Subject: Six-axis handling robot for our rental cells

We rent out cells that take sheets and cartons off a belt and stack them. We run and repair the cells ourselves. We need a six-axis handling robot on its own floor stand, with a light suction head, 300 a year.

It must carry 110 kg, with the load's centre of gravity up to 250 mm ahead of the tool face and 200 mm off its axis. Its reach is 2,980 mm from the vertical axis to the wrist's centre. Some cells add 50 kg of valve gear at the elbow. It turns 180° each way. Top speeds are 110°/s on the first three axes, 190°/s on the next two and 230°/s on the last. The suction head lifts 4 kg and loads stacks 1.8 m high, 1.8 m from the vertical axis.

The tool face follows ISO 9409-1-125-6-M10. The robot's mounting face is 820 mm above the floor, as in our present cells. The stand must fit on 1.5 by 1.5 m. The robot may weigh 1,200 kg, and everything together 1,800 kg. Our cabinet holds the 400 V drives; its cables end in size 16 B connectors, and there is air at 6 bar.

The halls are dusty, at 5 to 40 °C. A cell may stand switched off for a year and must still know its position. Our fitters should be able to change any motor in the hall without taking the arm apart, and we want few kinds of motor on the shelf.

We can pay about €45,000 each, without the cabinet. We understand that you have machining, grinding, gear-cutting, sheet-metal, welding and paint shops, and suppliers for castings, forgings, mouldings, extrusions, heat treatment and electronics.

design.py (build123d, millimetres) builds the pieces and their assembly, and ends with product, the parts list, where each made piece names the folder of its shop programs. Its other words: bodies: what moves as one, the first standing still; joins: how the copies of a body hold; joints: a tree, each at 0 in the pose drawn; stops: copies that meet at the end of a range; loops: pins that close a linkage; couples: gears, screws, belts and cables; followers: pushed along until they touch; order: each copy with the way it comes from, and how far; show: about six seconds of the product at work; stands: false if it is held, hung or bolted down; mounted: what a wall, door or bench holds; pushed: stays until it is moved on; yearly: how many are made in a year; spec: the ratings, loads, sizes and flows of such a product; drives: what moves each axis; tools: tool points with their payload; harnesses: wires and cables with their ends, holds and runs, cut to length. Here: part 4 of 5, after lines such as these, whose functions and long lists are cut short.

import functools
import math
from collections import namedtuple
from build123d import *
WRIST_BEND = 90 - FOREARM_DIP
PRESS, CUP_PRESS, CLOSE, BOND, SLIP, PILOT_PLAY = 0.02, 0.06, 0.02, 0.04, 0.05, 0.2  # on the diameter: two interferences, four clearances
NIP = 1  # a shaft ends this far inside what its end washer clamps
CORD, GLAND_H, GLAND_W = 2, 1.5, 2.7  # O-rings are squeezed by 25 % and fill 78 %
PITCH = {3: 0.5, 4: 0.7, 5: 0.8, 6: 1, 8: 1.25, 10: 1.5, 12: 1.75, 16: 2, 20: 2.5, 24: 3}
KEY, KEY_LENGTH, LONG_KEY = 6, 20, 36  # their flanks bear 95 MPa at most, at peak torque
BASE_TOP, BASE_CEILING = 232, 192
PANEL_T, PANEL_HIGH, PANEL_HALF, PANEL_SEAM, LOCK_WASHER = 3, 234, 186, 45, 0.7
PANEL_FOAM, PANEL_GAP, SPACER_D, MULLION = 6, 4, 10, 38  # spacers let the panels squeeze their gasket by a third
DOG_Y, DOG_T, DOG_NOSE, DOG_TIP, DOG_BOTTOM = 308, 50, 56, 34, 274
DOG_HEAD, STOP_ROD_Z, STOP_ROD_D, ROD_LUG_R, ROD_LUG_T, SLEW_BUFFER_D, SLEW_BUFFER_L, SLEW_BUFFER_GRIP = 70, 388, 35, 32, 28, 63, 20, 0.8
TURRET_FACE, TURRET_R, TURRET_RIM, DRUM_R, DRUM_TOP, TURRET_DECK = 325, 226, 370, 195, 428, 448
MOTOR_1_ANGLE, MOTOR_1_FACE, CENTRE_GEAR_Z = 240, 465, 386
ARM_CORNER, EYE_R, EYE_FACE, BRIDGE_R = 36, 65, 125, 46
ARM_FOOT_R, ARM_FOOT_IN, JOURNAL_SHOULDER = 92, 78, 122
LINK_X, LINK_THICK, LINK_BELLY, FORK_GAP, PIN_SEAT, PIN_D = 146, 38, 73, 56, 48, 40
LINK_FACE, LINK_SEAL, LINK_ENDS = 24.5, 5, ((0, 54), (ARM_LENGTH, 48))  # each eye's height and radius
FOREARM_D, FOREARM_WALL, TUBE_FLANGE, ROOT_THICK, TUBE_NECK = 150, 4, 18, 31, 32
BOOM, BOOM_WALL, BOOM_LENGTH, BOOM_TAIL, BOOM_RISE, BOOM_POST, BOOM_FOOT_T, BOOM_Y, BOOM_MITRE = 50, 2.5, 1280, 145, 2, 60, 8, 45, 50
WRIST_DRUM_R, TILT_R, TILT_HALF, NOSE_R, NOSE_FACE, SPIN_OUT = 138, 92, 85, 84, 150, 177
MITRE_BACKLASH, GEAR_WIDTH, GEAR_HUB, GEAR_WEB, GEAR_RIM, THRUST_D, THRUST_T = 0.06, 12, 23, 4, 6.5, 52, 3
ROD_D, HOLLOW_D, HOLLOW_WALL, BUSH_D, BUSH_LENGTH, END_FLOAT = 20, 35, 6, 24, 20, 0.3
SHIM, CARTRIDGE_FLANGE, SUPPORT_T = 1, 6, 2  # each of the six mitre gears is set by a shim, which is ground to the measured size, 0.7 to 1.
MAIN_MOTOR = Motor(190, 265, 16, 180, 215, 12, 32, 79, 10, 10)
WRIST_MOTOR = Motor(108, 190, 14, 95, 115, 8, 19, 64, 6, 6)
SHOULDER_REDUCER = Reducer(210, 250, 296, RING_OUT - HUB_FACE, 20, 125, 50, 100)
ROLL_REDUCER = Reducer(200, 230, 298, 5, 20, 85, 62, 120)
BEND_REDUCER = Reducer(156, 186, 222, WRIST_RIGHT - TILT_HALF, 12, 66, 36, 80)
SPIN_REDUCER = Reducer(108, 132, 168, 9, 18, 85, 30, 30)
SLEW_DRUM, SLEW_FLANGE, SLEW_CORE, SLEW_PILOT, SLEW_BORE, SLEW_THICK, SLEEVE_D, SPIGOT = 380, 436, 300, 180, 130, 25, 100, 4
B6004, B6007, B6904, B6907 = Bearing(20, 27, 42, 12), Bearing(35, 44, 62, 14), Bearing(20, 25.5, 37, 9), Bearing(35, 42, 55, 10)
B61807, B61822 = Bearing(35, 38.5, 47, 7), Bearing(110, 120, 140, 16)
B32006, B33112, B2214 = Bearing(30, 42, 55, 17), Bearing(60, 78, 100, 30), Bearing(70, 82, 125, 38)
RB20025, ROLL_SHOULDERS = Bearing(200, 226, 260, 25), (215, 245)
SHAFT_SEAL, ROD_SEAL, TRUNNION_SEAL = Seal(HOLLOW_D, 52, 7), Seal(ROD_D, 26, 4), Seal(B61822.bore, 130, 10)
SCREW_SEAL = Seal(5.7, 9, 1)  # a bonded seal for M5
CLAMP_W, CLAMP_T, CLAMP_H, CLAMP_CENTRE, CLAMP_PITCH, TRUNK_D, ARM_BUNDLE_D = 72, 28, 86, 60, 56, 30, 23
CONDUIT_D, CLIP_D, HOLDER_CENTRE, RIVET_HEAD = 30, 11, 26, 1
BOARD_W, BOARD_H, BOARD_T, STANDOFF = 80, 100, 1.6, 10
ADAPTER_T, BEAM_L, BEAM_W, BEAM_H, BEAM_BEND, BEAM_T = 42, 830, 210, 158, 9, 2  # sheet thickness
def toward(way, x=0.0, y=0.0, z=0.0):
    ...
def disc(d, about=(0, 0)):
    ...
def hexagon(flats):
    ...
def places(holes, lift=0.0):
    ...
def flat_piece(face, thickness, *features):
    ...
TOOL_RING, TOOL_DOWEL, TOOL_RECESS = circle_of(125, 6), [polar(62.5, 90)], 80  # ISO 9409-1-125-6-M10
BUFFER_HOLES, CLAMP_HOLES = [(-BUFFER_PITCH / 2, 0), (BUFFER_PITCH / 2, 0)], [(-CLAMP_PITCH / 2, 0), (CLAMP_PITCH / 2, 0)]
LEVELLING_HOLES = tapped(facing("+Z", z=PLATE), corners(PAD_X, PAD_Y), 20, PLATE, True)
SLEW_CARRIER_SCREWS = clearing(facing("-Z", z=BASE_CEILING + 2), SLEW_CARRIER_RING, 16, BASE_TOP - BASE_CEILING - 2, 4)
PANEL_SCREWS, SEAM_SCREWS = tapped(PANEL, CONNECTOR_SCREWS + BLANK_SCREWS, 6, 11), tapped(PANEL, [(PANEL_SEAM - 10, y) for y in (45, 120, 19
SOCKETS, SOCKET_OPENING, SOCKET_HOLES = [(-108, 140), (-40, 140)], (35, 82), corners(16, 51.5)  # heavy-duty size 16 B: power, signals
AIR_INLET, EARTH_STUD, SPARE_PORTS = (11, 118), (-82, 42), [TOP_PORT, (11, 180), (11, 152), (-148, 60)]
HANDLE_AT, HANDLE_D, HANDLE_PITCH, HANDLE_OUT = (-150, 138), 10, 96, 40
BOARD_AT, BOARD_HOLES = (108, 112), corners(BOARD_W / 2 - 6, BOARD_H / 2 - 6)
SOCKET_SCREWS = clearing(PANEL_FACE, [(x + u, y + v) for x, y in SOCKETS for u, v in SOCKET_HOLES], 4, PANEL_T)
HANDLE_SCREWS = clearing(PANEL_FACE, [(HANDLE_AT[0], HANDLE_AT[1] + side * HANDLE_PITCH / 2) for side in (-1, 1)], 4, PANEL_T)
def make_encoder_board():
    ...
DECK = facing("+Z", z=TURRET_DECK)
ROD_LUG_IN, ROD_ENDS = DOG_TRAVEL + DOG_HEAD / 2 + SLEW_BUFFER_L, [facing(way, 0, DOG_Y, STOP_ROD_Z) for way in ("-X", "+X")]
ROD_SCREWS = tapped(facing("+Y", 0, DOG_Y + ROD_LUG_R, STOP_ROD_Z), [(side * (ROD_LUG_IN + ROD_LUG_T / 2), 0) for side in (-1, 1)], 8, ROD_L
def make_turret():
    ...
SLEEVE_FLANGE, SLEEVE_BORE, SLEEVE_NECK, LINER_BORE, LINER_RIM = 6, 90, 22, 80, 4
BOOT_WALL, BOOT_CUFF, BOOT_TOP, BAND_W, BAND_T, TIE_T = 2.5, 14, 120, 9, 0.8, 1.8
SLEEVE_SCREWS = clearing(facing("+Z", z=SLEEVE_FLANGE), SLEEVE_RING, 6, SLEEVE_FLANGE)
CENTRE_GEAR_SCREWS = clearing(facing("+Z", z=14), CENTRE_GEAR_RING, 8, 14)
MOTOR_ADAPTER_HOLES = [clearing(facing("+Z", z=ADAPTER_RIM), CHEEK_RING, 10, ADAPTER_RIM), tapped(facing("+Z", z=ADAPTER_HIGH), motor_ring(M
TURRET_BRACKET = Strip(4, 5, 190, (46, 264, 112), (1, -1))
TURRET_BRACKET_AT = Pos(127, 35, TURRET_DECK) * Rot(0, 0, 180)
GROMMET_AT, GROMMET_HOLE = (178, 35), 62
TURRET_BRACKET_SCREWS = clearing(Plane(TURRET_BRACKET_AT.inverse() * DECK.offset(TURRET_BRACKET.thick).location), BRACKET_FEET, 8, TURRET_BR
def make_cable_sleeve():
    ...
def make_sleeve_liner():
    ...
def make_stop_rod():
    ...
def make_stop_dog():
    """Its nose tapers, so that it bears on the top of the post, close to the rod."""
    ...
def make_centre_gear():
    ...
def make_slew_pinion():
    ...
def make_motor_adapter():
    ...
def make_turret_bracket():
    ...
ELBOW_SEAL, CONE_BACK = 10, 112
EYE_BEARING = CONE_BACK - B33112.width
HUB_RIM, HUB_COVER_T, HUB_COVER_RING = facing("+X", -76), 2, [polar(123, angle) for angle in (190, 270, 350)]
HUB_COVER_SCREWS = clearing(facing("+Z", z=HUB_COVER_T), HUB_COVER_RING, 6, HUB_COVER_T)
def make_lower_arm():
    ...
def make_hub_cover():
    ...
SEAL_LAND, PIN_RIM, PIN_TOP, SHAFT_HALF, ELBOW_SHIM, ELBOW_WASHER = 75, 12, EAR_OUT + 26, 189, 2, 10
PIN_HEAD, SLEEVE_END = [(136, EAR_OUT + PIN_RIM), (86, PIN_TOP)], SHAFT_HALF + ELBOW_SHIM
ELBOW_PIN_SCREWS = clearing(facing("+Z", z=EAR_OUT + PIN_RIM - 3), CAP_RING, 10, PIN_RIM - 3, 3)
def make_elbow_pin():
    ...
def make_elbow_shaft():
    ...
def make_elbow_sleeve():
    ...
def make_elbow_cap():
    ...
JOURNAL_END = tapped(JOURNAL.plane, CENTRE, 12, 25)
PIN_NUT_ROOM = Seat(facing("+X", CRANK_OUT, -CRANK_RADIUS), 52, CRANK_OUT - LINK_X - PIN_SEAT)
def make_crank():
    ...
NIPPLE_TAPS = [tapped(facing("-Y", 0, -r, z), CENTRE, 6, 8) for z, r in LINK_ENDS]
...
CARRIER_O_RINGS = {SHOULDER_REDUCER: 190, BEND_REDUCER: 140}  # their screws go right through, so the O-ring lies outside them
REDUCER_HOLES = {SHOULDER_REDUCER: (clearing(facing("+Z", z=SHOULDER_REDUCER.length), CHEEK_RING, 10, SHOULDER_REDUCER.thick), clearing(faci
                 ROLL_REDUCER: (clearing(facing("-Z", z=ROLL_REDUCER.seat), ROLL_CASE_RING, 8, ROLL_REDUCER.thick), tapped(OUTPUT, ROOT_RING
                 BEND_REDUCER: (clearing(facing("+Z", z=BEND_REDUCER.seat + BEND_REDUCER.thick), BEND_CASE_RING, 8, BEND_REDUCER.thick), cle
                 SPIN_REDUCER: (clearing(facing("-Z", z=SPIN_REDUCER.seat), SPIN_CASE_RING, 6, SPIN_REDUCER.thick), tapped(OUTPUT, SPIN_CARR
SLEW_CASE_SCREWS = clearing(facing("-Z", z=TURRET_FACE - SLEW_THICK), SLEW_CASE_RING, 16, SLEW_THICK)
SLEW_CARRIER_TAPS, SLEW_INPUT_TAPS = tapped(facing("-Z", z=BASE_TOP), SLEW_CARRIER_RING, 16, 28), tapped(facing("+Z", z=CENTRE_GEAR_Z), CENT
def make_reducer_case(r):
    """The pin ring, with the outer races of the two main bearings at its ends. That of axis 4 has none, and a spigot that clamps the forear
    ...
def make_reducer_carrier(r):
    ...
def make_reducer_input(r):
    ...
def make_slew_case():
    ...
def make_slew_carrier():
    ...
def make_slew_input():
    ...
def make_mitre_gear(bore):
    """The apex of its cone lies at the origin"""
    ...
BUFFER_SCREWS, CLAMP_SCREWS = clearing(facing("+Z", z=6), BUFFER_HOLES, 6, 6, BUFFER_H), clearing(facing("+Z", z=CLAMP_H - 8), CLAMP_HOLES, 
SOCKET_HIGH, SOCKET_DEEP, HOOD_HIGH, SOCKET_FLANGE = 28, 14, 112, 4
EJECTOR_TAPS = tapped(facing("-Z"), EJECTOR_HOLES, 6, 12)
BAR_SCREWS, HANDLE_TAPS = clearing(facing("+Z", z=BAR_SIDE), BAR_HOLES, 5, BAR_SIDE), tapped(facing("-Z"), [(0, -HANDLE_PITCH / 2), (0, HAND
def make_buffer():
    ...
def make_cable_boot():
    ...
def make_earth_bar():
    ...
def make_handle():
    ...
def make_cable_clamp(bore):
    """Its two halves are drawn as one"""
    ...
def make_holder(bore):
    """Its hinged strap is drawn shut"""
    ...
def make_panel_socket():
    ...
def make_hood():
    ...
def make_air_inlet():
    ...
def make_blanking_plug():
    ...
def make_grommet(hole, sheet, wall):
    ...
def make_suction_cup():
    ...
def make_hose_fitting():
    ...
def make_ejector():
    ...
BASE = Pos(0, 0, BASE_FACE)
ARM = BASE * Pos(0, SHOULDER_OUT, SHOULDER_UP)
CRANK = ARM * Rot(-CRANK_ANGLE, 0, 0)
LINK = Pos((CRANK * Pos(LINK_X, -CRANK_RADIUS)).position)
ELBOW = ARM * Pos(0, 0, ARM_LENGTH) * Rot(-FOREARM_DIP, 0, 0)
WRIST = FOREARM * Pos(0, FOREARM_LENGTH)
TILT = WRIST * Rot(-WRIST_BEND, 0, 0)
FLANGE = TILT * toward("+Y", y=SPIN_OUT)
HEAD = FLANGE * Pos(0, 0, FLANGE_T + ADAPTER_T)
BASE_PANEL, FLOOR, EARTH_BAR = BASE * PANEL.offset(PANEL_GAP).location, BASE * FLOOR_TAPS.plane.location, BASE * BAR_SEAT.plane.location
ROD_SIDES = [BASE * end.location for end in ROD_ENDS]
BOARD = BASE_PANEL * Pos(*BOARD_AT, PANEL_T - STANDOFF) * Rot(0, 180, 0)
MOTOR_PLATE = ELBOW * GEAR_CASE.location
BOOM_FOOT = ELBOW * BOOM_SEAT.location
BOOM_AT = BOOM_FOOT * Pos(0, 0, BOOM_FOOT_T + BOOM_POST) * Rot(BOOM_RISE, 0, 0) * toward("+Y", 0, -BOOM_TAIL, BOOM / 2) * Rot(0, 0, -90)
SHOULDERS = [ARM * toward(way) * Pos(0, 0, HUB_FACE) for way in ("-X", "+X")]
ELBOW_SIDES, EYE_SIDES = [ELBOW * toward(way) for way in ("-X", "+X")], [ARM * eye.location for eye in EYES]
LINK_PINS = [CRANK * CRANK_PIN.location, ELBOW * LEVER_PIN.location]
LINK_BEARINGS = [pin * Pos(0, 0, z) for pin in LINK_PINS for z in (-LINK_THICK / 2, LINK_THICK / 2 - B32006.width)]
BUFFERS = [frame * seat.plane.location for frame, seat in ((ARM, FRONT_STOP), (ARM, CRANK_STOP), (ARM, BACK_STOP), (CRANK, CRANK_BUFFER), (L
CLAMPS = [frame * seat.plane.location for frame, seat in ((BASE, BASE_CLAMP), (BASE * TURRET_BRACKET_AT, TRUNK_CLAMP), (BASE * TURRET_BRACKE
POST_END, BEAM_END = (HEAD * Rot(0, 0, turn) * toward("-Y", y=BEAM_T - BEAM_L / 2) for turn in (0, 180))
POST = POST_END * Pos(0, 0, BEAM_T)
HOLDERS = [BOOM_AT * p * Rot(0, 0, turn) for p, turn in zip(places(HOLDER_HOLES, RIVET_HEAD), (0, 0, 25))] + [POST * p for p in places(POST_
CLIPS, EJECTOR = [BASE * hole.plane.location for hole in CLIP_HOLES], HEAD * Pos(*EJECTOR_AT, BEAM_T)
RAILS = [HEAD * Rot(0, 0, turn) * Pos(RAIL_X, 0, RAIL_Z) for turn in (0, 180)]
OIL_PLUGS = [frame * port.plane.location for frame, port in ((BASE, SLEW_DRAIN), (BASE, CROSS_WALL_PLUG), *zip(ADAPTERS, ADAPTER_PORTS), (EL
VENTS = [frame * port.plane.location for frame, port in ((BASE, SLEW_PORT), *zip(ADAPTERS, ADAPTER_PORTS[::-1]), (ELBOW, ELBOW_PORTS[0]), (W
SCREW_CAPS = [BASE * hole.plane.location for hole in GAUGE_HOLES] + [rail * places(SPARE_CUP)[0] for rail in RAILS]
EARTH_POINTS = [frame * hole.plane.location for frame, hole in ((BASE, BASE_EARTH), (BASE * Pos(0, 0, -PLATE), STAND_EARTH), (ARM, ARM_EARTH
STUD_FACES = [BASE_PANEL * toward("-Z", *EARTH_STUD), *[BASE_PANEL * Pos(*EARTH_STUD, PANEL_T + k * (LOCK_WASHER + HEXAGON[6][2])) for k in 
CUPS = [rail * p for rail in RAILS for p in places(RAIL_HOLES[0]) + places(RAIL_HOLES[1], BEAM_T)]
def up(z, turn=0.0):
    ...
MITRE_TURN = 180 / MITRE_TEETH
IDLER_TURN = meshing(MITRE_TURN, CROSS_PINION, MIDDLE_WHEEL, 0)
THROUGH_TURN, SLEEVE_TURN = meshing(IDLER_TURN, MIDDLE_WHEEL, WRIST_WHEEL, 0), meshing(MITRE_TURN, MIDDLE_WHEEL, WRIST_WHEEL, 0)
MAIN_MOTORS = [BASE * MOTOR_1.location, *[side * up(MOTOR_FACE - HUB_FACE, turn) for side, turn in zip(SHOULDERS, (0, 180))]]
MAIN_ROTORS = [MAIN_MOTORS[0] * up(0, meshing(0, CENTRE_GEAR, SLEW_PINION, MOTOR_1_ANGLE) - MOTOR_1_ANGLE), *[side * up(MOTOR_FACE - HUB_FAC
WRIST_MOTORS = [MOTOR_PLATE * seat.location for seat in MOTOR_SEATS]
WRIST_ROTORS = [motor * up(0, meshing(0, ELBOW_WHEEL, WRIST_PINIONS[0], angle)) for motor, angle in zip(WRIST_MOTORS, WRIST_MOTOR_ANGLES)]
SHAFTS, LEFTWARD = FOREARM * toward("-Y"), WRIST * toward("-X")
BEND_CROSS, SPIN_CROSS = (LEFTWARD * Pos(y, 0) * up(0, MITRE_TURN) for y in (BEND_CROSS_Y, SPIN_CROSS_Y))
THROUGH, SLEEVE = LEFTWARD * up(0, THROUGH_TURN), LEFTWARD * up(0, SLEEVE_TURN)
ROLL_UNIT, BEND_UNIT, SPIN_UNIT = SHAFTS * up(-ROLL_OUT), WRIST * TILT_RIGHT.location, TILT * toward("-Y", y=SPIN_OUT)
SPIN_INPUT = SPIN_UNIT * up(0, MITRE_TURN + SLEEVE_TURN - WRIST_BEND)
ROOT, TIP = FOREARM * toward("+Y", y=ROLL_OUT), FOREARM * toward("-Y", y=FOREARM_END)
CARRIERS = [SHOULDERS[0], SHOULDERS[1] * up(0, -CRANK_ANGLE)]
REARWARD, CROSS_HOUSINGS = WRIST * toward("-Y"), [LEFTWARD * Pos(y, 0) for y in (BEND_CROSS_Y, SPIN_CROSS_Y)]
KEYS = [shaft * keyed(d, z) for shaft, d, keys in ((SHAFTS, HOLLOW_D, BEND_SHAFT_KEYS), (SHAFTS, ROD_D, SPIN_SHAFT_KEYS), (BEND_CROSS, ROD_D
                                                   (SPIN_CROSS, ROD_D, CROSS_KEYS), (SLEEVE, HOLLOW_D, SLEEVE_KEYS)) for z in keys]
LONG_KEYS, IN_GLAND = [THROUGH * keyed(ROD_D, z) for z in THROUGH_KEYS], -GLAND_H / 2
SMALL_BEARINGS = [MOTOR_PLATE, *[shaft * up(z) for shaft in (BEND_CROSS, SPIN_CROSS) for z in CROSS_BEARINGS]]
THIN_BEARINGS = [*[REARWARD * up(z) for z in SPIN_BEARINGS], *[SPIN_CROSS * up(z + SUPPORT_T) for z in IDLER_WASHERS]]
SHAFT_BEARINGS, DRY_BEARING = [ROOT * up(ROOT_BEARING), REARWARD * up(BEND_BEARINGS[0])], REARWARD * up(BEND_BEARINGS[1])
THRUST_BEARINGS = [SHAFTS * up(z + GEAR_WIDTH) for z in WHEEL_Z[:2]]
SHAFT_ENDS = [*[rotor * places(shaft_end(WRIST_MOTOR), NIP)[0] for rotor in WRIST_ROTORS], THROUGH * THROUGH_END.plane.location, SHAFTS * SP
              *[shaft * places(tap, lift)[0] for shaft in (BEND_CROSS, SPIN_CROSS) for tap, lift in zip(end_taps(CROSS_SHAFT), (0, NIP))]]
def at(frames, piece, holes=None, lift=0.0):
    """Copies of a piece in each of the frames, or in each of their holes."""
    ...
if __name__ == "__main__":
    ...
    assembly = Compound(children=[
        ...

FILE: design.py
        *at(BASE, make_cap_screw(4, 16), SEAM_SCREWS, PANEL_GAP + PANEL_T),  # Seam screw
        *at(BASE_PANEL * Pos(*HANDLE_AT, PANEL_T), make_handle()),  # Panel handle
        *at([BASE_PANEL * toward("-Z", *hole) for hole in HANDLE_SCREWS.points], make_cap_screw(4, 12)),  # Handle screw
        *at([BASE_PANEL * Pos(x, y, PANEL_T) for x, y in SOCKETS], make_panel_socket()),  # Panel socket
        *at([BASE_PANEL * Pos(x, y, PANEL_T) for x, y in SOCKETS], make_hood()),  # Plug hood
        *at(BASE_PANEL, make_cap_screw(4, 12), SOCKET_SCREWS, SOCKET_FLANGE),  # Socket screw
        *at([BASE_PANEL * toward("-Z", *hole) for hole in SOCKET_SCREWS.points], make_nut(4)),  # Socket nut
        *at(BASE_PANEL * Pos(*AIR_INLET, PANEL_T), make_air_inlet()),  # Air inlet
        *at(BASE_PANEL * Pos(*AIR_INLET, -5), flat_piece(hexagon(20) - disc(16), 5)),  # Air inlet nut
        *at([BASE_PANEL * Pos(x, y, PANEL_T) for x, y in SPARE_PORTS], make_blanking_plug()),  # Blanking cap
        *at(EARTH_POINTS + STUD_FACES, make_ring(6.4, 11, LOCK_WASHER)),  # Earth lock washer
        *at(EARTH_POINTS, make_hex_bolt(6, 12), lift=LOCK_WASHER),  # Earth screw
        *at(STUD_FACES[0], make_hex_bolt(6, 25), lift=LOCK_WASHER),  # Earth stud
        *at(STUD_FACES[1:], make_nut(6), lift=LOCK_WASHER),  # Earth nut
        *at(EARTH_BAR, make_earth_bar()),  # Earth bar
        *at(EARTH_BAR, make_cap_screw(5, 25), BAR_SCREWS),  # Earth bar screw
        *at(BOARD, make_encoder_board()),  # Encoder board
        *at([BOARD * Pos(x, y, -STANDOFF) for x, y in BOARD_HOLES], make_ring(3, 4.2, STANDOFF)),  # Standoff
        *at([BOARD * Pos(x, y, BOARD_T) for x, y in BOARD_HOLES], make_cap_screw(3, 6)),  # Board screw

        *at(BASE, make_slew_carrier()),  # Slew reducer carrier
        *at(BASE, make_slew_case()),  # Slew reducer case
        *at(BASE, make_slew_input()),  # Slew reducer input
        *at(BASE, make_cap_screw(16, 60), SLEW_CARRIER_SCREWS),  # Slew carrier screw
        *at(BASE, make_cap_screw(16, 45), SLEW_CASE_SCREWS),  # Slew case screw
        *at(BASE * up(CENTRE_GEAR_Z), make_centre_gear()),  # Centre gear
        *at(BASE * up(CENTRE_GEAR_Z), make_cap_screw(8, 25), CENTRE_GEAR_SCREWS),  # Centre gear screw
        *at(BASE, make_turret()),  # Turret
        *at(ROD_SIDES[1], make_stop_rod()),  # Stop rod
        *at(BASE, make_set_screw(8, 12), ROD_SCREWS, 12 - ROD_SCREWS.depth),  # Stop rod screw
        *at(ROD_SIDES, make_ring(STOP_ROD_D - SLEW_BUFFER_GRIP, SLEW_BUFFER_D, SLEW_BUFFER_L), lift=ROD_LUG_IN - SLEW_BUFFER_L),  # Slew buffer
        *at(BASE * toward("-Y", 0, DOG_Y + DOG_T / 2, STOP_ROD_Z), make_stop_dog()),  # Stop dog
        *at(BASE * DECK.location, make_cable_sleeve()),  # Cable sleeve
        *at(BASE * DECK.location, make_cap_screw(6, 16), SLEEVE_SCREWS),  # Sleeve screw
        *at(BASE * DECK.location, make_sleeve_liner()),  # Sleeve liner
        *at(BASE * DECK.location, make_cable_boot()),  # Cable boot
        *at(BASE * DECK.location, make_ring(SLEEVE_D + 2 * BOOT_WALL, SLEEVE_D + 2 * (BOOT_WALL + BAND_T), BAND_W), lift=SLEEVE_NECK - BAND_W - 2),  # Large boot clip
        *at(BASE * DECK.location, make_ring(TRUNK_D + 2 * BOOT_WALL, TRUNK_D + 2 * (BOOT_WALL + TIE_T), BAND_W), lift=BOOT_TOP - BAND_W - 2),  # Small boot clip
        *at(BASE * up(BASE_TOP - SPIGOT - 13), make_ring(SLEEVE_D - SLIP, 120, 12)),  # Sleeve seal
        *at(BASE * TURRET_BRACKET_AT, make_turret_bracket()),  # Turret bracket
        *at(BASE * TURRET_BRACKET_AT, make_cap_screw(8, 16), TURRET_BRACKET_SCREWS),  # Turret bracket screw
        *at(BASE * TURRET_BRACKET_AT * TURRET_BRACKET.top(1).location * Pos(*GROMMET_AT), make_grommet(GROMMET_HOLE, TURRET_BRACKET.thick, 4)),  # Grommet
        *at(MAIN_MOTORS, make_motor_case(MAIN_MOTOR)),  # Main motor case
        *at(MAIN_MOTORS, make_motor_part(MAIN_MOTOR, "stator")),  # Main motor stator
        *at(MAIN_MOTORS, make_motor_part(MAIN_MOTOR, "brake")),  # Main motor brake
        *at(MAIN_MOTORS, make_motor_part(MAIN_MOTOR, "encoder")),  # Main motor encoder
        *at(MAIN_ROTORS, make_motor_rotor(MAIN_MOTOR)),  # Main motor rotor
        *at(MAIN_MOTORS, make_cap_screw(12, 35), motor_screws(MAIN_MOTOR)),  # Main motor screw
        *at(MAIN_ROTORS[0], make_slew_pinion()),  # Slew pinion
        *at(MAIN_ROTORS[0], make_ring(10.5, 40, 4), shaft_end(MAIN_MOTOR), NIP),  # Slew pinion washer
        *at(MAIN_ROTORS[0], make_cap_screw(10, 25), shaft_end(MAIN_MOTOR), NIP + 4),  # Slew pinion screw

        *at(SHOULDERS, make_reducer_case(SHOULDER_REDUCER)),  # Shoulder reducer case
        *at(CARRIERS, make_reducer_carrier(SHOULDER_REDUCER)),  # Shoulder reducer carrier
        *at(SHOULDERS, make_reducer_input(SHOULDER_REDUCER)),  # Shoulder reducer input
        *at(SHOULDERS, make_motor_adapter(), lift=SHOULDER_REDUCER.length),  # Motor adapter
        *at(SHOULDERS, make_cap_screw(10, 50), MOTOR_ADAPTER_HOLES[0], SHOULDER_REDUCER.length),  # Cheek screw
        *at(ARM, make_lower_arm()),  # Lower arm
        *at(ARM * HUB_RIM.location, make_hub_cover()),  # Hub cover
        *at(ARM * HUB_RIM.location, make_button_screw(12), HUB_COVER_SCREWS),  # Hub cover screw
        *at(CRANK, make_crank()),  # Crank
        *at(CARRIERS, make_cap_screw(16, 130), REDUCER_HOLES[SHOULDER_REDUCER][1]),  # Hub screw
        *at(CRANK * toward("-X", JOURNAL_SHOULDER), inner(B2214)),  # Foot bearing inner
        *at(ARM * toward("-X", JOURNAL_SHOULDER), outer(B2214)),  # Foot bearing outer
        *at(CRANK, make_ring(13, 80, 8), JOURNAL_END, NIP),  # Journal washer
        *at(CRANK, make_cap_screw(12, 30), JOURNAL_END, NIP + 8),  # Journal screw
        *at(CRANK * PIN_NUT_ROOM.plane.location, make_end_cap(PIN_NUT_ROOM.d, 7)),  # Crank cap
        *at(LINK, make_link()),  # Link
        *at(LINK_BEARINGS, inner(B32006)),  # Link bearing cone
        *at(LINK_BEARINGS, outer(B32006)),  # Link bearing cup
        *at([pin * up(z) for pin in LINK_PINS for z in (-LINK_FACE, LINK_FACE - LINK_SEAL)], make_ring(PIN_D - SLIP, B32006.outside, LINK_SEAL)),  # Link seal
        *at([LINK * tap.plane.location for tap in NIPPLE_TAPS], make_grease_nipple()),  # Grease nipple
        *at(LINK_PINS, make_link_pin()),  # Link pin
        *at(LINK_PINS, make_pin_sleeve()),  # Pin sleeve
        *at(LINK_PINS, make_locknut(25, 38, 7), lift=PIN_NUT - 7),  # Link locknut
        *at(LINK_PINS, make_cap_screw(5, 16), LINK_PIN_SCREWS),  # Link pin screw

        *at(ELBOW, make_elbow_housing()),  # Elbow housing
        *at(ELBOW_SIDES[1], make_elbow_pin()),  # Elbow pin

        *at(ELBOW_SIDES[0], make_set_screw(16, 50), lift=28 - SHAFT_HALF),  # Elbow stud
        *at(ELBOW_SIDES[0], make_elbow_shaft()),  # Elbow shaft
        *at(ELBOW_SIDES[0], make_elbow_sleeve()),  # Elbow sleeve
        *at(ELBOW_SIDES[0], make_ring(17, 58, ELBOW_SHIM), lift=SHAFT_HALF),  # Elbow shim
        *at(ELBOW_SIDES[0], make_ring(17, 76, ELBOW_WASHER), lift=SLEEVE_END),  # Elbow washer
        *at(ELBOW_SIDES[0], make_cap_screw(16, 40), lift=SLEEVE_END + ELBOW_WASHER),  # Elbow shaft screw
        *at(ELBOW_SIDES[0], make_elbow_cap()),  # Elbow cap
        *at(ELBOW_SIDES, inner(B33112), lift=EYE_BEARING),  # Elbow bearing cone
        *at(EYE_SIDES, outer(B33112), lift=EYE_BEARING),  # Elbow bearing cup
        *at(EYE_SIDES, make_ring(SEAL_LAND, B33112.outside, ELBOW_SEAL), lift=EYE_FACE - ELBOW_SEAL),  # Elbow seal
        *at(ELBOW_SIDES, make_cap_screw(10, 35), ELBOW_PIN_SCREWS),  # Elbow pin screw
        *at(MOTOR_PLATE, make_motor_plate()),  # Motor plate
        *at(MOTOR_PLATE, make_cap_screw(8, 35), MOTOR_PLATE_SCREWS),  # Motor plate screw
        *at(MOTOR_PLATE * PLATE_CAP_SEAT.plane.location, make_end_cap(PLATE_CAP_SEAT.d, 4)),  # Plate cap
        *at([MOTOR_PLATE * Pos(x, y, -12) for x, y in PLATE_DOWELS], make_rod(8, 24)),  # Motor plate dowel
        *at(WRIST_MOTORS, make_motor_case(WRIST_MOTOR)),  # Wrist motor case
        *at(WRIST_MOTORS, make_motor_part(WRIST_MOTOR, "stator")),  # Wrist motor stator
        *at(WRIST_MOTORS, make_motor_part(WRIST_MOTOR, "brake")),  # Wrist motor brake
        *at(WRIST_MOTORS, make_motor_part(WRIST_MOTOR, "encoder")),  # Wrist motor encoder
        *at(WRIST_ROTORS, make_motor_rotor(WRIST_MOTOR)),  # Wrist motor rotor
        *at(WRIST_MOTORS, make_cap_screw(8, 25), motor_screws(WRIST_MOTOR)),  # Wrist motor screw
        *at(WRIST_ROTORS[0], make_roll_pinion()),  # Roll pinion
        *at(WRIST_ROTORS[1], make_bend_pinion()),  # Bend pinion
        *at(WRIST_ROTORS[2], make_spin_pinion()),  # Spin pinion
        *at(SHAFT_ENDS, make_ring(6.4, 28, 3)),  # End washer
        *at(SHAFT_ENDS, make_cap_screw(6, 16), lift=3),  # End screw
        *at(SHAFTS * up(WHEEL_Z[0]), make_roll_gear()),  # Roll gear
        *at(SHAFTS * up(WHEEL_Z[1]), make_bend_gear()),  # Bend gear
        *at(SHAFTS * up(WHEEL_Z[2]), make_spin_gear()),  # Spin gear
        *at(ELBOW * ELBOW_BRACKET_AT, make_elbow_bracket()),  # Elbow bracket
        *at(ELBOW * ELBOW_BRACKET_AT, make_cap_screw(8, 16), ELBOW_BRACKET_SCREWS),  # Elbow bracket screw
        *at(BOOM_FOOT, make_boom_foot()),  # Boom foot
        *at(BOOM_FOOT * up(BOOM_FOOT_T, 90), make_boom_post()),  # Boom post
        *at(BOOM_AT, make_boom()),  # Boom
        *at(BOOM_FOOT, make_cap_screw(8, 25), BOOM_FOOT_SCREWS),  # Boom screw
        *at(BOOM_AT, make_rivet_nut(), HOLDER_HOLES),  # Rivet nut

        *at(ROLL_UNIT, make_reducer_case(ROLL_REDUCER)),  # Roll reducer case
        *at(ROLL_UNIT, make_reducer_carrier(ROLL_REDUCER)),  # Roll reducer carrier
        *at(ROLL_UNIT, make_reducer_input(ROLL_REDUCER)),  # Roll reducer input
        *at(ROOT, make_roll_ring()),  # Roll ring
        *at(ROOT, inner(RB20025)),  # Roll bearing inner
        *at(ROOT, outer(RB20025)),  # Roll bearing outer
        *at(ROOT, make_cap_screw(8, 80), ROLL_RING_SCREWS),  # Roll case screw
        *at(ROOT, make_root_flange()),  # Root flange
        *at(ROOT * up(ROOT_THICK + TUBE_NECK), make_forearm_tube()),  # Forearm tube
        *at(TIP, make_wrist_flange()),  # Wrist flange
        *at(ROOT, make_cap_screw(10, 50), ROOT_SCREWS),  # Forearm screw
        *at(TIP, make_cap_screw(10, 45), WRIST_SCREWS),  # Wrist screw
        *at(SHAFT_BEARINGS, inner(B6007)),  # Shaft bearing inner
        *at(SHAFT_BEARINGS, outer(B6007)),  # Shaft bearing outer
        *at(DRY_BEARING, inner(B6007)),  # Dry bearing inner
        *at(DRY_BEARING, outer(B6007)),  # Dry bearing outer
        *at([ROOT * up(ROOT_SEAL), REARWARD * up(WRIST_SEAL)], make_ring(*SHAFT_SEAL)),  # Shaft seal
        *at(SHAFTS, make_ring(*ROD_SEAL), ROD_SEAL_SEAT, -ROD_SEAL.width),  # Rod seal
        *at(SHAFTS, make_bend_shaft()),  # Bend shaft
        *at(SHAFTS, make_spin_shaft()),  # Spin shaft
        *at([SHAFTS * places(seat, -seat.depth)[0] for seat in BUSH_SEATS], make_ring(ROD_D + SLIP, BUSH_D + 2 * PRESS, BUSH_LENGTH)),  # Steady bush
        *at(SHAFTS, make_ring(ROD_D + SLIP, MIDDLE_BUSH_D, BUSH_LENGTH), lift=MIDDLE_BUSH_Z),  # Middle bush
        *at(THRUST_BEARINGS, make_ring(HOLLOW_D + SLIP, THRUST_D, THRUST_T)),  # Thrust bearing
        *at(REARWARD, make_spin_barrel()),  # Spin barrel
        *at(REARWARD, make_bend_housing()),  # Bend housing
        *at(REARWARD * up(BARREL_SEAT), make_barrel_shim()),  # Barrel shim
        *at(REARWARD * up(BEND_HOUSING_SEAT), make_housing_shim()),  # Housing shim
        *at(REARWARD, make_cap_screw(5, 25), BEND_HOUSING_SCREWS),  # Barrel screw
        *at([REARWARD * up(BARREL_FLOOR), *[SPIN_CROSS * up(z) for z in IDLER_WASHERS]], make_ring(ROD_D + 0.1, 28, SUPPORT_T)),  # Support washer
        *at(REARWARD * up(BARREL_FLOOR + SUPPORT_T), make_ring(ROD_D, 40, 15)),  # Shaft collar
        *at(DRY_BEARING, make_ring(HOLLOW_D + 0.1, 45, 2.5), lift=B6007.width),  # Large support washer
        *at(DRY_BEARING, make_ring(HOLLOW_D, 57, 15), lift=B6007.width + 2.5),  # Large shaft collar
        *at(THIN_BEARINGS, inner(B6904)),  # Thin bearing inner
        *at(THIN_BEARINGS, outer(B6904)),  # Thin bearing outer
        *at(SMALL_BEARINGS, inner(B6004)),  # Small bearing inner
        *at(SMALL_BEARINGS, outer(B6004)),  # Small bearing outer
        *at(KEYS, make_key(KEY_LENGTH)),  # Key
        *at(LONG_KEYS, make_key(LONG_KEY)),  # Long key
        *at([SHAFTS * up(BEND_APEX), SLEEVE], make_mitre_gear(HOLLOW_D)),  # Hollow mitre gear
        *at([SHAFTS * up(SPIN_APEX), BEND_CROSS, SPIN_CROSS, SPIN_INPUT * up(SPIN_OUT) * Rot(180, 0, 0)], make_mitre_gear(ROD_D)),  # Mitre gear

        *at(WRIST, make_wrist_body()),  # Wrist body
        *at(CROSS_HOUSINGS, make_cross_housing()),  # Cross housing
        *at(CROSS_HOUSINGS, make_cross_shim(), lift=CROSS_SEAT),  # Cross shim
        *at(CROSS_HOUSINGS, make_cap_screw(5, 16), CROSS_HOUSING_SCREWS),  # Cross housing screw
        *at([BEND_CROSS, SPIN_CROSS], make_cross_shaft()),  # Cross shaft
        *at([BEND_CROSS, SPIN_CROSS], make_cross_spacer()),  # Cross spacer
        *at(BEND_CROSS, make_bend_cross_gear()),  # Bend cross gear
        *at(SPIN_CROSS, make_spin_cross_gear()),  # Spin cross gear
        *at(SPIN_CROSS * up(0, IDLER_TURN - MITRE_TURN), make_idler_gear()),  # Idler gear
        *at(THROUGH, make_bend_input_gear()),  # Bend input gear
        *at(SLEEVE, make_spin_sleeve_gear()),  # Spin sleeve gear
        *at(SLEEVE * up(SPIN_TOP - B61807.width), inner(B61807)),  # Hub bearing inner
        *at(SLEEVE * up(SPIN_TOP - B61807.width), outer(B61807)),  # Hub bearing outer
        *at(THROUGH, make_through_shaft()),  # Through shaft
        *at(SLEEVE, make_spin_sleeve()),  # Spin sleeve
        *at([SLEEVE * up(z) for z in SLEEVE_BEARINGS], inner(B6907)),  # Sleeve bearing inner
        *at([SLEEVE * up(z) for z in SLEEVE_BEARINGS], outer(B6907)),  # Sleeve bearing outer
        *at(WRIST * GEAR_SIDE.location, make_gear_cover()),  # Gear cover
        *at(WRIST * GEAR_SIDE.location, make_cap_screw(6, 25), GEAR_COVER_SCREWS),  # Gear cover screw
        *at(BEND_UNIT, make_reducer_case(BEND_REDUCER)),  # Bend reducer case
        *at(BEND_UNIT * up(0, -WRIST_BEND), make_reducer_carrier(BEND_REDUCER)),  # Bend reducer carrier
        *at(BEND_UNIT * up(0, -THROUGH_TURN), make_reducer_input(BEND_REDUCER)),  # Bend reducer input
        *at(BEND_UNIT, make_cap_screw(8, 30), REDUCER_HOLES[BEND_REDUCER][0]),  # Bend case screw
        *at(BEND_UNIT * up(0, -WRIST_BEND), make_cap_screw(10, 80), REDUCER_HOLES[BEND_REDUCER][1]),  # Bend carrier screw
        *at(WRIST * BEND_SIDE.location, make_bend_cover()),  # Bend cover
        *at(WRIST * BEND_SIDE.location, make_cap_screw(6, 35), BEND_COVER_SCREWS),  # Bend cover screw
        *at(TILT, make_tilt_housing()),  # Tilt housing
        *at(TILT * toward("-X"), make_trunnion()),  # Trunnion
        *at(TILT * TILT_LEFT.location, make_trunnion_shim()),  # Trunnion shim
        *at(TILT * toward("-X"), make_ring(*SCREW_SEAL), TRUNNION_SCREWS),  # Bonded seal
        *at(TILT * toward("-X"), make_cap_screw(5, 45), TRUNNION_SCREWS, SCREW_SEAL.width),  # Trunnion screw
        *at(WRIST * GEAR_SIDE.location, make_ring(*TRUNNION_SEAL), lift=-TRUNNION_SEAT - TRUNNION_SEAL.width),  # Trunnion seal
        *at(WRIST * GEAR_SIDE.location, inner(B61822), lift=-TRUNNION_COLLAR_T - B61822.width),  # Trunnion bearing inner
        *at(WRIST * GEAR_SIDE.location, outer(B61822), lift=-TRUNNION_COLLAR_T - B61822.width),  # Trunnion bearing outer
        *at(SPIN_UNIT, make_reducer_case(SPIN_REDUCER)),  # Spin reducer case
        *at(SPIN_UNIT, make_reducer_carrier(SPIN_REDUCER)),  # Spin reducer carrier
        *at(SPIN_INPUT, make_reducer_input(SPIN_REDUCER)),  # Spin reducer input
        *at(TILT * TILT_NOSE.location, make_nose_shim()),  # Nose shim
        *at(SPIN_UNIT, make_cap_screw(6, 35), REDUCER_HOLES[SPIN_REDUCER][0]),  # Spin case screw
        *at(FLANGE, make_tool_flange()),  # Tool flange
        *at(FLANGE, make_cap_screw(10, 35), TOOL_FLANGE_HOLES[0]),  # Flange screw

        *at(FLANGE * up(FLANGE_T), make_tool_adapter()),  # Tool adapter
        *at(FLANGE, make_rod(10, 24), TOOL_FLANGE_HOLES[2], -12),  # Tool dowel
        *at(HEAD * BEAM_TOP.inverse(), make_tool_beam()),  # Tool beam
        *at(BEAM_END, make_beam_end()),  # Beam end
        *at(POST_END, make_post_end()),  # Post end
        *at([HEAD * Pos(x, y, BEAM_T) for x, y in TOOL_RING], make_cap_screw(10, 60)),  # Tool screw
        *at(RAILS, make_cup_rail()),  # Cup rail
        *at(RAILS, make_hex_bolt(8, 12), RAIL_HOLES[2], BEAM_T),  # Rail bolt
        *at([rail * hole.plane.location for rail in RAILS for hole in RAIL_HOLES[4:]], make_screw_plug()),  # Rail plug
        *at(RAILS, make_hose_fitting(), RAIL_HOLES[3]),  # Hose fitting
        *at(CUPS, make_suction_cup()),  # Suction cup
        *at(EJECTOR, make_ejector()),  # Ejector
        *at(HEAD * Pos(*EJECTOR_AT), make_button_screw(8), EJECTOR_TAPS),  # Head screw
        *at(POST, make_hose_post()),  # Hose post
        *at(POST_END, make_button_screw(8), POST_SCREWS),  # Head screw
        *at(HEAD * Pos(*HOSE_ENTRY, BEAM_T), make_grommet(ENTRY_HOLE.d, BEAM_T, 2)),  # Hose grommet

        *at(BUFFERS, make_buffer()),  # Buffer
        *at(BUFFERS, make_cap_screw(6, 16), BUFFER_SCREWS),  # Buffer screw
        *at(CLAMPS[:2], make_cable_clamp(TRUNK_D)),  # Trunk clamp
        *at(CLAMPS[2:], make_cable_clamp(ARM_BUNDLE_D)),  # Arm clamp
        *at(CLAMPS, make_cap_screw(6, 90), CLAMP_SCREWS),  # Clamp screw
        *at([CLAMPS[k] * toward("-Z", x, y, -sheet.thick) for k, sheet in ((1, TURRET_BRACKET), (2, TURRET_BRACKET), (4, ELBOW_BRACKET)) for x, y in CLAMP_HOLES], make_nut(6)),  # Clamp nut
        *at(HOLDERS, make_holder(CONDUIT_D)),  # Conduit holder
        *at(CLIPS, make_holder(CLIP_D)),  # Cable clip
        *at(OIL_PLUGS, make_screw_plug()),  # Oil plug
        *at(VENTS, make_vent_valve()),  # Vent valve
        *at(SCREW_CAPS, make_screw_cap()),  # Screw cap
        *at([BASE * up(BASE_TOP), *MAIN_MOTORS], make_o_ring(MAIN_MOTOR.pilot), lift=IN_GLAND),  # Pilot O-ring
        *at(BASE * toward("-Z", z=TURRET_FACE), make_o_ring(SLEW_DRUM), lift=IN_GLAND),  # Slew O-ring
        *at(BASE * DECK.location, make_o_ring(SLEEVE_D), lift=IN_GLAND),  # Sleeve O-ring
        *at(SHOULDERS, make_o_ring(SHOULDER_REDUCER.carrier + 2), lift=SHOULDER_REDUCER.length + IN_GLAND),  # Adapter O-ring
        *at(WRIST_MOTORS, make_o_ring(WRIST_MOTOR.pilot), lift=IN_GLAND),  # Plate O-ring
        *at(ELBOW * ROLL_SEAT.location, make_o_ring(ROLL_REDUCER.body), lift=IN_GLAND),  # Roll O-ring
        *at(SHOULDERS, make_o_ring(CARRIER_O_RINGS[SHOULDER_REDUCER]), lift=-IN_GLAND),  # Hub O-ring
        *at(ROLL_UNIT, make_o_ring(ROLL_REDUCER.pilot), lift=IN_GLAND),  # Forearm O-ring
        *at(TIP, make_o_ring(WRIST_PILOT), lift=IN_GLAND),  # Wrist O-ring
        *at(WRIST * BEND_SIDE.location, make_o_ring(BEND_REDUCER.body), lift=IN_GLAND),  # Bend O-ring
        *at(WRIST * BEND_SIDE.location, make_o_ring(COVER_RING_D), lift=-IN_GLAND),  # Cover O-ring
        *at(BEND_UNIT, make_o_ring(CARRIER_O_RINGS[BEND_REDUCER]), lift=-IN_GLAND),  # Tilt O-ring
        *at(TILT * TILT_NOSE.location, make_o_ring(SPIN_REDUCER.body), lift=-GLAND_W / 2),  # Spin O-ring
        *at(REARWARD * up(BARREL_SEAT), make_o_ring(BARREL_D), lift=-GLAND_W / 2),  # Barrel O-ring
        *at([REARWARD * up(BEND_HOUSING_SEAT), TILT * TILT_LEFT.location], make_o_ring(BARREL_BORE), lift=-GLAND_W / 2),  # Spigot O-ring
    ])


# ================================================================ The product
def point(frame, *local):
    return [round(v, 3) for v in (frame * Pos(*local) if local else frame).position]


def way(frame, x=0, y=0, z=1):
    return [round(v, 6) for v in (frame * Pos(x, y, z)).position - frame.position]


def back(frame):
    return way(frame, z=-1)


def each(name, first, last=None):
    """Copies 1 to first, or first to last."""
    return [f"{name}-{k}" for k in (range(first, last + 1) if last else range(1, first + 1))]


def copies(*names):
    """Flattens lists of copies; a bare name stands for its first copy."""
    return [n if n[-1].isdigit() else n + "-1" for item in names for n in ([item] if isinstance(item, str) else item)]


def made(material, finish, *names, **more):
    return {name: {"folder": name.lower().replace(" ", "_"), "material": material, "finish": finish, **more} for name in names}


def unit(bought, finish, grams, material="steel", **more):
    return {name: {"bought": bought, "finish": finish, "material": material, "grams": g, **more} for name, g in grams.items()}


def taps(holes):
    return [{"male": False, "d": holes.thread, "pitch": PITCH[holes.thread], "from": point(p), "to": point(p, 0, 0, -holes.depth)} for p in places(holes)]


def thread(d, pitch, start, end, male=True):
    return [{"male": male, "d": d, "pitch": pitch, "from": [0, 0, start], "to": [0, 0, end]}]


def motor(kind, k, *more):
    return [f"{kind} motor {part}-{k}" for part in ("case", "stator", "brake", "encoder", *more)]


def reducer(name, k=1):
    return [f"{name} reducer {part}-{k}" for part in ("case", "carrier", "input")]


def rings(name, k=1, parts=("inner", "outer")):
    return [f"{name} bearing {part}-{k}" for part in parts]


def joined(kind, *pairs):
    return [[*copies(*pair), kind] for pair in pairs]


def pose(*angles):
    return {f"axis {k}": angle for k, angle in enumerate(angles, 1)}


def hinge(name, on, moves, frame, span=None):
    return {"name": name, "type": "hinge", "on": on, "moves": moves, "at": point(frame), "axis": way(frame), **({"range": span} if span else {})}


def couple(follows, drive, ratio, follower, driver, **more):
    return {"follows": follows, "drive": drive, "ratio": ratio, "between": copies(follower, driver), **more}


def put(names, direction, travel=150):
    return {"put": [names] if isinstance(names, str) and names[0] == "@" else copies(names), "from": direction, "travel": travel}


def through_hatch(names, drop=380):
    return {"put": copies(names), "path": [[0, 0, -drop], [0, -700, 0]]}


def first(names):
    return {"put": copies(names)}


def group(name, *steps):
    return {"group": name, "steps": list(steps)}


def key(k):
    return put(f"Key-{k}", way(KEYS[k - 1]), 30)


def end_screw(k):
    return [put(f"{name}-{k}", way(SHAFT_ENDS[k - 1])) for name in ("End washer", "End screw")]


def plug(k):
    return put(f"Oil plug-{k}", way(OIL_PLUGS[k - 1]))


def vent_valve(k):
    return put(f"Vent valve-{k}", way(VENTS[k - 1]))


def screw_cap(k):
    return put(f"Screw cap-{k}", way(SCREW_CAPS[k - 1]), 40)


def buffer(k):
    return [put(f"Buffer-{k}", way(BUFFERS[k - 1])), put(each("Buffer screw", 2 * k - 1, 2 * k), way(BUFFERS[k - 1]))]


def clamp(k, travel=100, nuts=()):
    frame = CLAMPS[k - 1]
    return [put(CLAMP_NAMES[k - 1], way(frame), travel), put(each("Clamp screw", 2 * k - 1, 2 * k), way(frame), travel), *[put(f"Clamp nut-{n}", back(frame), 30) for n in nuts]]


WHITE, BLACK, BRIGHT, DARK = "#e6e5df paint", "#17181b paint", "steel", "blackened steel"
UP, DOWN, LEFT, RIGHT, AHEAD, BEHIND = [0, 0, 1], [0, 0, -1], [-1, 0, 0], [1, 0, 0], way(ROOT), way(TIP)
TAPER, CLAMP_NAMES = ("cone", "cup"), each("Trunk clamp", 2) + each("Arm clamp", 3)
# Socket screws are class 12.9. Every thread is locked and sealed with anaerobic compound, and motor plate and gear cover lie on flange sealant; neither is drawn
PAINTED_SCREWS = {"Slew case screw": "ISO4762 M16x45", "Cheek screw": "ISO4762 M10x50", "Forearm screw": "ISO4762 M10x50", "Wrist screw": "ISO4762 M10x45", "Roll case screw": "ISO4762 M8x80",
                  "Elbow pin screw": "ISO4762 M10x35", "Link pin screw": "ISO4762 M5x16",
                  "Anchor washer": "ISO7089 M20", "Anchor nut": "ISO4032 M20", "Levelling bolt": "ISO4017 M20x50", "Levelling nut": "ISO4032 M20", "Base nut": "ISO4032 M24"}

STANDARD = {"Base washer": "ISO7089 M24", "Base bolt": "ISO4017 M24x110", "Base dowel": "ISO2338 16x100", "Panel screw": "ISO7380 M6x16", "Socket screw": "ISO4762 M4x12", "Earth screw": "ISO4017 M6x12",
            "Standoff": "STANDOFF M3x10", "Board screw": "ISO4762 M3x6", "Slew carrier screw": "ISO4762 M16x60", "Centre gear screw": "ISO4762 M8x25", "Sleeve screw": "ISO4762 M6x16",
            "Turret bracket screw": "ISO4762 M8x16", "Main motor screw": "ISO4762 M12x35", "Slew pinion screw": "ISO4762 M10x25", "Hub screw": "ISO4762 M16x130", "Hub cover screw": "ISO7380 M6x12",
            "Journal screw": "ISO4762 M12x30", "Barrel screw": "ISO4762 M5x25", "Motor plate screw": "ISO4762 M8x35", "Motor plate dowel": "ISO2338 8x24", "Wrist motor screw": "ISO4762 M8x25",
            "End screw": "ISO4762 M6x16", "Elbow bracket screw": "ISO4762 M8x16", "Boom screw": "ISO4762 M8x25", "Socket nut": "ISO4032 M4", "Earth nut": "ISO4032 M6", "Clamp nut": "ISO4032 M6",
            "Cross housing screw": "ISO4762 M5x16", "Gear cover screw": "ISO4762 M6x25", "Bend case screw": "ISO4762 M8x30", "Bend carrier screw": "ISO4762 M10x80", "Bend cover screw": "ISO4762 M6x35",
            "Trunnion screw": "ISO4762 M5x45", "Spin case screw": "ISO4762 M6x35", "Flange screw": "ISO4762 M10x35", "Tool dowel": "ISO2338 10x24", "Tool screw": "ISO4762 M10x60",
            "Rail bolt": "ISO4017 M8x12", "Head screw": "ISO7380 M6x8", "Buffer screw": "ISO4762 M6x16", "Clamp screw": "ISO4762 M6x90", "Floor screw": "ISO7380 M6x12", "Seam screw": "ISO4762 M4x16",
            "Handle screw": "ISO4762 M4x12", "Earth stud": "ISO4017 M6x25", "Earth bar screw": "ISO4762 M5x25", "Stop rod screw": "ISO4026 M8x12", "Elbow stud": "ISO4026 M16x50", "Elbow shaft screw": "ISO4762 M16x40"}
O_RINGS = {"Pilot": MAIN_MOTOR.pilot, "Slew": SLEW_DRUM, "Sleeve": SLEEVE_D, "Adapter": SHOULDER_REDUCER.carrier + 2, "Plate": WRIST_MOTOR.pilot, "Roll": ROLL_REDUCER.body,
           "Hub": CARRIER_O_RINGS[SHOULDER_REDUCER], "Forearm": ROLL_REDUCER.pilot, "Wrist": WRIST_PILOT, "Bend": BEND_REDUCER.body, "Cover": COVER_RING_D, "Tilt": CARRIER_O_RINGS[BEND_REDUCER], "Spin": SPIN_REDUCER.body,
           "Barrel": BARREL_D, "Spigot": BARREL_BORE}
PIECES = {
    **made("mild steel S235", WHITE, "Bottom plate", "Floor pad", "Leg", "Lower brace", "Upper brace", "Mid cross rail", "Mid side rail", "Top cross rail", "Top side rail", "Top plate"),
    **made("aluminium 6063-T6", WHITE, "Boom", "Boom post"), **made("aluminium 5052-H32", WHITE, "Boom foot"),
    **made("ductile iron", WHITE, "Base", "Turret", "Lower arm", "Crank", "Link"),
    **made("aluminium A356", WHITE, "Elbow housing", "Wrist body", "Tilt housing", "Bend cover", "Gear cover"),  # heat-treated to T6
    **made("aluminium 6061-T6", WHITE, "Motor adapter", "Motor plate", "Elbow cap"),
    **made("structural steel S355", WHITE, "Forearm tube", "Root flange", "Wrist flange", "Roll ring"),
    **made("mild steel S235", BLACK, "Connector panel", "Board panel", "Hub cover", "Floor plate"),
    **made("structural steel S355", BLACK, "Turret bracket", "Elbow bracket", "Stop dog"),
    **made("alloy steel 42CrMo4", BRIGHT, "Centre gear", "Slew pinion"),
    **made("case-hardening steel 16MnCr5", BRIGHT, "Roll pinion", "Bend pinion", "Spin pinion", "Roll gear", "Bend gear", "Spin gear",
           "Bend cross gear", "Spin cross gear", "Idler gear", "Bend input gear", "Spin sleeve gear"),
    **made("hardened shaft steel", BRIGHT, "Bend shaft", "Spin shaft", "Through shaft", "Cross shaft", "Elbow shaft", "Stop rod"),
    **made("alloy steel 42CrMo4", BRIGHT, "Spin sleeve", "Trunnion", "Pin sleeve", "Elbow sleeve"),
    **made("alloy steel 42CrMo4", WHITE, "Elbow pin"),
    **made("alloy steel 42CrMo4", WHITE, "Link pin", threads=thread(*LINK_PIN_THREAD)),
    **made("alloy steel 42CrMo4", DARK, "Tool flange"),
    **made("steel C45", BRIGHT, "Cable sleeve", "Cross spacer"),
    **made("steel DC01", BRIGHT, "Barrel shim", "Housing shim", "Cross shim", "Trunnion shim", "Nose shim"),
    **made("acetal (POM)", "black plastic", "Sleeve liner"), **made("rubber NBR", "black rubber", "Floor gasket"), **made("foam", "black rubber", "Panel gasket"),
    **made("aluminium 5052-H32", "aluminium", "Tool beam", "Beam end", "Post end", "Hose post"),
    **made("aluminium 6061-T6", "aluminium", "Tool adapter", "Cup rail", "Spin barrel", "Bend housing", "Cross housing"),
    **made("FR4", "green", "Encoder board"),
    **{name: {"bought": size} for name, size in STANDARD.items()},
    **{name: {"bought": size, "finish": WHITE} for name, size in PAINTED_SCREWS.items()},
    **{f"{name} O-ring": {"bought": f"ORING {bore}x{CORD}", "material": "rubber NBR"} for name, bore in O_RINGS.items()},
    **unit("AC servo motor 400 V 5.5 kW, 35 N m at 1500 rpm, 3400 rpm at most, with shaft seal, 24 V brake and absolute encoder", BLACK,
           {"Main motor case": 7000, "Main motor stator": 10500, "Main motor rotor": 6500, "Main motor brake": 2800, "Main motor encoder": 200}),
    **unit("AC servo motor 400 V 2.5 kW, 8 N m at 3000 rpm, 4000 rpm at most, with shaft seal, 24 V brake and absolute encoder", BLACK,
           {"Wrist motor case": 2000, "Wrist motor stator": 2500, "Wrist motor rotor": 1600, "Wrist motor brake": 800, "Wrist motor encoder": 150}),
    **unit("hollow cycloidal reducer 35.6:1, 3100 N m, 7800 at peak, with main bearings and seal", DARK, {"Slew reducer case": 17000, "Slew reducer carrier": 62000, "Slew reducer input": 6000}),
    **unit("cycloidal reducer 185:1, 5100 N m at 5 rpm, 9300 at peak, with main bearings and seal", WHITE, {"Shoulder reducer case": 16000, "Shoulder reducer carrier": 28000, "Shoulder reducer input": 1300}),
    **unit("hollow cycloidal reducer 59:1, 900 N m, with seal, for a main bearing outside it", WHITE, {"Roll reducer case": 10000, "Roll reducer carrier": 14000, "Roll reducer input": 1400}),
    **unit("cycloidal reducer 29:1, 750 N m, with main bearings and seal", BRIGHT, {"Bend reducer case": 4400, "Bend reducer carrier": 7000, "Bend reducer input": 270}),
    **unit("cycloidal reducer 35:1, 400 N m, with main bearings and seal", WHITE, {"Spin reducer case": 3500, "Spin reducer carrier": 4500, "Spin reducer input": 650}),
    **unit("ground mitre gear, module 3, 24 teeth, bore 20", BRIGHT, {"Mitre gear": 410}), **unit("ground mitre gear, module 3, 24 teeth, bore 35", BRIGHT, {"Hollow mitre gear": 300}),
    **unit("taper roller bearing 32006, 30x55x17", BRIGHT, {"Link bearing cone": 90, "Link bearing cup": 80}),
    **unit("taper roller bearing 33112, 60x100x30", BRIGHT, {"Elbow bearing cone": 570, "Elbow bearing cup": 350}),
    **unit("sealed spherical roller bearing BS2-2214-2RS C4, 70x125x38", BRIGHT, {"Foot bearing inner": 1050, "Foot bearing outer": 750}),
    **unit("ball bearing 61904, 20x37x9", BRIGHT, {"Thin bearing inner": 18, "Thin bearing outer": 20}),
    **unit("ball bearing 61807, 35x47x7", BRIGHT, {"Hub bearing inner": 14, "Hub bearing outer": 15}),
    **unit("ball bearing 6004 C3, 20x42x12", BRIGHT, {"Small bearing inner": 28, "Small bearing outer": 41}),
    **unit("ball bearing 6007, 35x62x14", BRIGHT, {"Shaft bearing inner": 55, "Shaft bearing outer": 100}),
    **unit("ball bearing 6007-2RS, 35x62x14", BRIGHT, {"Dry bearing inner": 55, "Dry bearing outer": 100}),
    **unit("sealed crossed roller bearing RB 20025 UU, 200x260x25, 157 kN static", BRIGHT, {"Roll bearing inner": 2750, "Roll bearing outer": 1250}),
    **unit("ball bearing 61907, 35x55x10", BRIGHT, {"Sleeve bearing inner": 30, "Sleeve bearing outer": 50}),
    **unit("ball bearing 61822, 110x140x16", BRIGHT, {"Trunnion bearing inner": 200, "Trunnion bearing outer": 310}),
    **unit("shaft end washer 10.5x40x4", BRIGHT, {"Slew pinion washer": 37}), **unit("shaft end washer 6.4x28x3", BRIGHT, {"End washer": 14}),
    **unit("shaft end washer 13x80x8", BRIGHT, {"Journal washer": 305}), **unit("sintered bronze bush ISO 2795, 20x24x20", "bronze", {"Steady bush": 18}, "sintered bronze"),
    **unit("sintered bronze bush ISO 2795, 20x24x20, its outside turned down to fit a 23 bore", "bronze", {"Middle bush": 13}, "sintered bronze"),
    **unit("parallel key DIN 6885 A 6x6x20", BRIGHT, {"Key": 5}), **unit("parallel key DIN 6885 A 6x6x36", BRIGHT, {"Long key": 10}),
    **unit("support washer DIN 988, 20x28x2", BRIGHT, {"Support washer": 5}), **unit("support washer DIN 988, 35x45x2.5", BRIGHT, {"Large support washer": 12}),
    **unit("laminated shim 17x58x3, peeled in layers of 0.025 to preload the elbow; drawn as peeled", BRIGHT, {"Elbow shim": 38}), **unit("shaft end washer 17x76x10", BRIGHT, {"Elbow washer": 338}),
    **unit("needle thrust bearing AXK 3552 with washer", BRIGHT, {"Thrust bearing": 19}),
    **unit("clamp collar 20x40x15", DARK, {"Shaft collar": 100}), **unit("clamp collar 35x57x15", DARK, {"Large shaft collar": 175}), **unit("sealing end cap 52x7", WHITE, {"Crank cap": 15}, "rubber NBR"),
    **unit("self-locking bearing nut KM5, M25x1.5", BRIGHT, {"Link locknut": 28}, threads=thread(25, 1.5, 0, 7, False)),
    **unit("blind rivet nut M6", "zinc steel", {"Rivet nut": 4}, threads=thread(6, 1, RIVET_HEAD, -13, False)),
    **unit("radial shaft seal 100x120x12", "black rubber", {"Sleeve seal": 60}, "rubber NBR"), **unit("radial shaft seal 75x100x10", "black rubber", {"Elbow seal": 50}, "rubber NBR"),
    **unit("radial shaft seal 35x52x7", "black rubber", {"Shaft seal": 14}, "rubber FKM"), **unit("radial shaft seal 20x26x4", "black rubber", {"Rod seal": 2}, "rubber FKM"),
    **unit("radial shaft seal 110x130x10 with dust lip", "black rubber", {"Trunnion seal": 58}, "rubber FKM"), **unit("sealing end cap 28x4", "black rubber", {"Plate cap": 4}, "rubber NBR"),
    **unit("bonded seal 5.7x9x1, steel washer with an FKM lip", "zinc steel", {"Bonded seal": 0.3}),
    **unit("tapered cable boot, 100 to 30", "black rubber", {"Cable boot": 80}, "rubber CR"), **unit("spacer 6.4x10x4", "zinc steel", {"Panel spacer": 1.5}),
    **unit("band clip 105x9", BRIGHT, {"Large boot clip": 20}, "stainless steel 304"), **unit("plastic ratchet clip 35x9", "black plastic", {"Small boot clip": 2.2}, "PA6"),
    **unit("springless radial grease seal 40x55x5", "black rubber", {"Link seal": 9}, "rubber NBR"), **unit("cable grommet for a 62 hole", "black rubber", {"Grommet": 30}, "rubber EPDM"),
    **unit("cable grommet for a 22 hole", "black rubber", {"Hose grommet": 3}, "rubber EPDM"),
    **unit("chemical anchor stud M20, drawn above the floor", "zinc steel", {"Floor anchor": 150}, threads=thread(20, 2.5, 62, 0)),
    **unit("screw plug M10 with sealing collar", "zinc steel", {"Oil plug": 9}, threads=thread(10, 1.5, 0, -10)),
    **unit("gearbox vent valve M10, opens at 0.2 bar", "nickel", {"Vent valve": 15}, "brass", threads=thread(10, 1.5, 0, -8)),
    **unit("grease nipple DIN 71412 A M6", "zinc steel", {"Grease nipple": 3}, threads=thread(6, 1, 0, -5)),
    **unit("plastic screw cap M12 with sealing lip", "black plastic", {"Screw cap": 3}, "PA6", threads=thread(12, 1.75, 0, -8)),
    **unit("bow handle, 96 between centres", BLACK, {"Panel handle": 34}, "aluminium", threads=taps(HANDLE_TAPS)),
    **unit("earth terminal bar, 10 ways to 16 mm2", "brass", {"Earth bar": 110}, "brass"),
    **unit("pneumatic blanking screw M10", "zinc steel", {"Rail plug": 9}, threads=thread(10, 1.5, 0, -10)),
    **unit("polyurethane buffer 90x34x18 on a steel insert", "black plastic", {"Buffer": 120}, "polyurethane"),
    **unit("polyurethane ring buffer 63x20, 92 Shore A, to grip a 35 rod", "black rubber", {"Slew buffer": 54}, "polyurethane rubber"),
    **unit("split cable clamp, large", "black plastic", {"Trunk clamp": 110}, "PA6"), **unit("split cable clamp, small", "black plastic", {"Arm clamp": 120}, "PA6"),
    **unit("conduit holder with M6 stud", "black plastic", {"Conduit holder": 50}, "PA6", threads=thread(6, 1, 0, -8)),
    **unit("cable clip with M6 stud", "black plastic", {"Cable clip": 12}, "PA6", threads=thread(6, 1, 0, -8)),
    **unit("heavy-duty connector set, size 16 B: bulkhead socket with locking levers, hood with M40 EMC gland for cables of 22 to 32, or 15 to 23 with its reducing insert; "
           "for power a frame with leading PE contact, three modules of 3 x 40 A + 4 x 10 A and one of 12 x 10 A, for signals an insert of 40 x 10 A", "#8b8d8e paint", {"Panel socket": 240, "Plug hood": 420}, "aluminium"),
    **unit("serrated lock washer DIN 6798 A 6.4", "zinc steel", {"Earth lock washer": 0.4}),
    **unit("bulkhead push-in elbow M16x1.5", "nickel", {"Air inlet": 80}, "brass", threads=thread(16, 1.5, 0, -22)),
    **unit("bulkhead nut M16x1.5", "nickel", {"Air inlet nut": 6}, "brass", threads=thread(16, 1.5, 0, 5, False)), **unit("snap-in blanking cap 16", "grey plastic", {"Blanking cap": 5}, "PA6"),
    **unit("suction cup 30 on a stem M8, with a flow valve that shuts it when uncovered", "black plastic", {"Suction cup": 40}, threads=thread(8, 1.25, 0, -12)),
    **unit("push-in fitting M8 for hose 8", "nickel", {"Hose fitting": 18}, "brass", threads=thread(8, 1.25, 0, -8)),
    **unit("vacuum ejector with check valve, blow-off valve and vacuum switch 24 V", "aluminium", {"Ejector": 380}, "aluminium", threads=taps(EJECTOR_TAPS)),
}
PIECES["Slew reducer carrier"]["finish"] = WHITE
for name, holes in {"Slew reducer carrier": SLEW_CARRIER_TAPS, "Slew reducer input": SLEW_INPUT_TAPS, "Roll reducer carrier": REDUCER_HOLES[ROLL_REDUCER][1],
                    "Spin reducer carrier": REDUCER_HOLES[SPIN_REDUCER][1], "Main motor rotor": shaft_end(MAIN_MOTOR), "Wrist motor rotor": shaft_end(WRIST_MOTOR), "Bottom plate": LEVELLING_HOLES}.items():
    PIECES[name]["threads"] = taps(holes)

BODIES = {
    "base": copies("Bottom plate", "Base"),
    "turret": copies("Turret", "Slew reducer case", each("Slew case screw", 16), "Cable sleeve", each("Sleeve screw", 4), "Turret bracket", each("Turret bracket screw", 2), "Grommet",
                     *[motor("Main", k) for k in (1, 2, 3)], each("Main motor screw", 12), each("Shoulder reducer case", 2), each("Motor adapter", 2), each("Cheek screw", 48),
                     each("Slew buffer", 2), "Stop rod", each("Stop rod screw", 2), "Sleeve liner", "Cable boot", "Large boot clip", "Small boot clip", each("Screw cap", 2),
                     "Trunk clamp-2", "Arm clamp-1", each("Clamp screw", 3, 6), each("Clamp nut", 4), each("Cable clip", 2), each("Oil plug", 2, 4), each("Vent valve", 3),
                     "Slew O-ring", "Sleeve O-ring", each("Pilot O-ring", 2, 4), each("Adapter O-ring", 2)),
    "stop dog": copies("Stop dog"),
    "centre gear": copies("Slew reducer input", "Centre gear", each("Centre gear screw", 6)),
    "rotor 1": copies("Main motor rotor-1", "Slew pinion", "Slew pinion washer", "Slew pinion screw"),
    "rotor 2": copies("Main motor rotor-2", "Shoulder reducer input-1"),
    "rotor 3": copies("Main motor rotor-3", "Shoulder reducer input-2"),
    "lower arm": copies("Lower arm", "Shoulder reducer carrier-1", each("Hub screw", 12), "Hub O-ring-1", "Foot bearing outer", each("Elbow bearing cup", 2), each("Elbow seal", 2), "Hub cover", each("Hub cover screw", 3),
                        each("Buffer", 3), each("Buffer screw", 6), "Arm clamp-2", each("Clamp screw", 7, 8), "Earth screw-3", "Earth lock washer-3"),
    "crank": copies("Crank", "Shoulder reducer carrier-2", each("Hub screw", 13, 24), "Link pin-1", "Pin sleeve-1", "Link locknut-1", each("Link pin screw", 3), each("Link bearing cone", 2),
                    "Hub O-ring-2", "Foot bearing inner", "Journal washer", "Journal screw", "Crank cap", "Buffer-4", each("Buffer screw", 7, 8)),
    "link": copies("Link", each("Link bearing cup", 4), each("Link seal", 4), each("Grease nipple", 2), "Buffer-5", each("Buffer screw", 9, 10)),
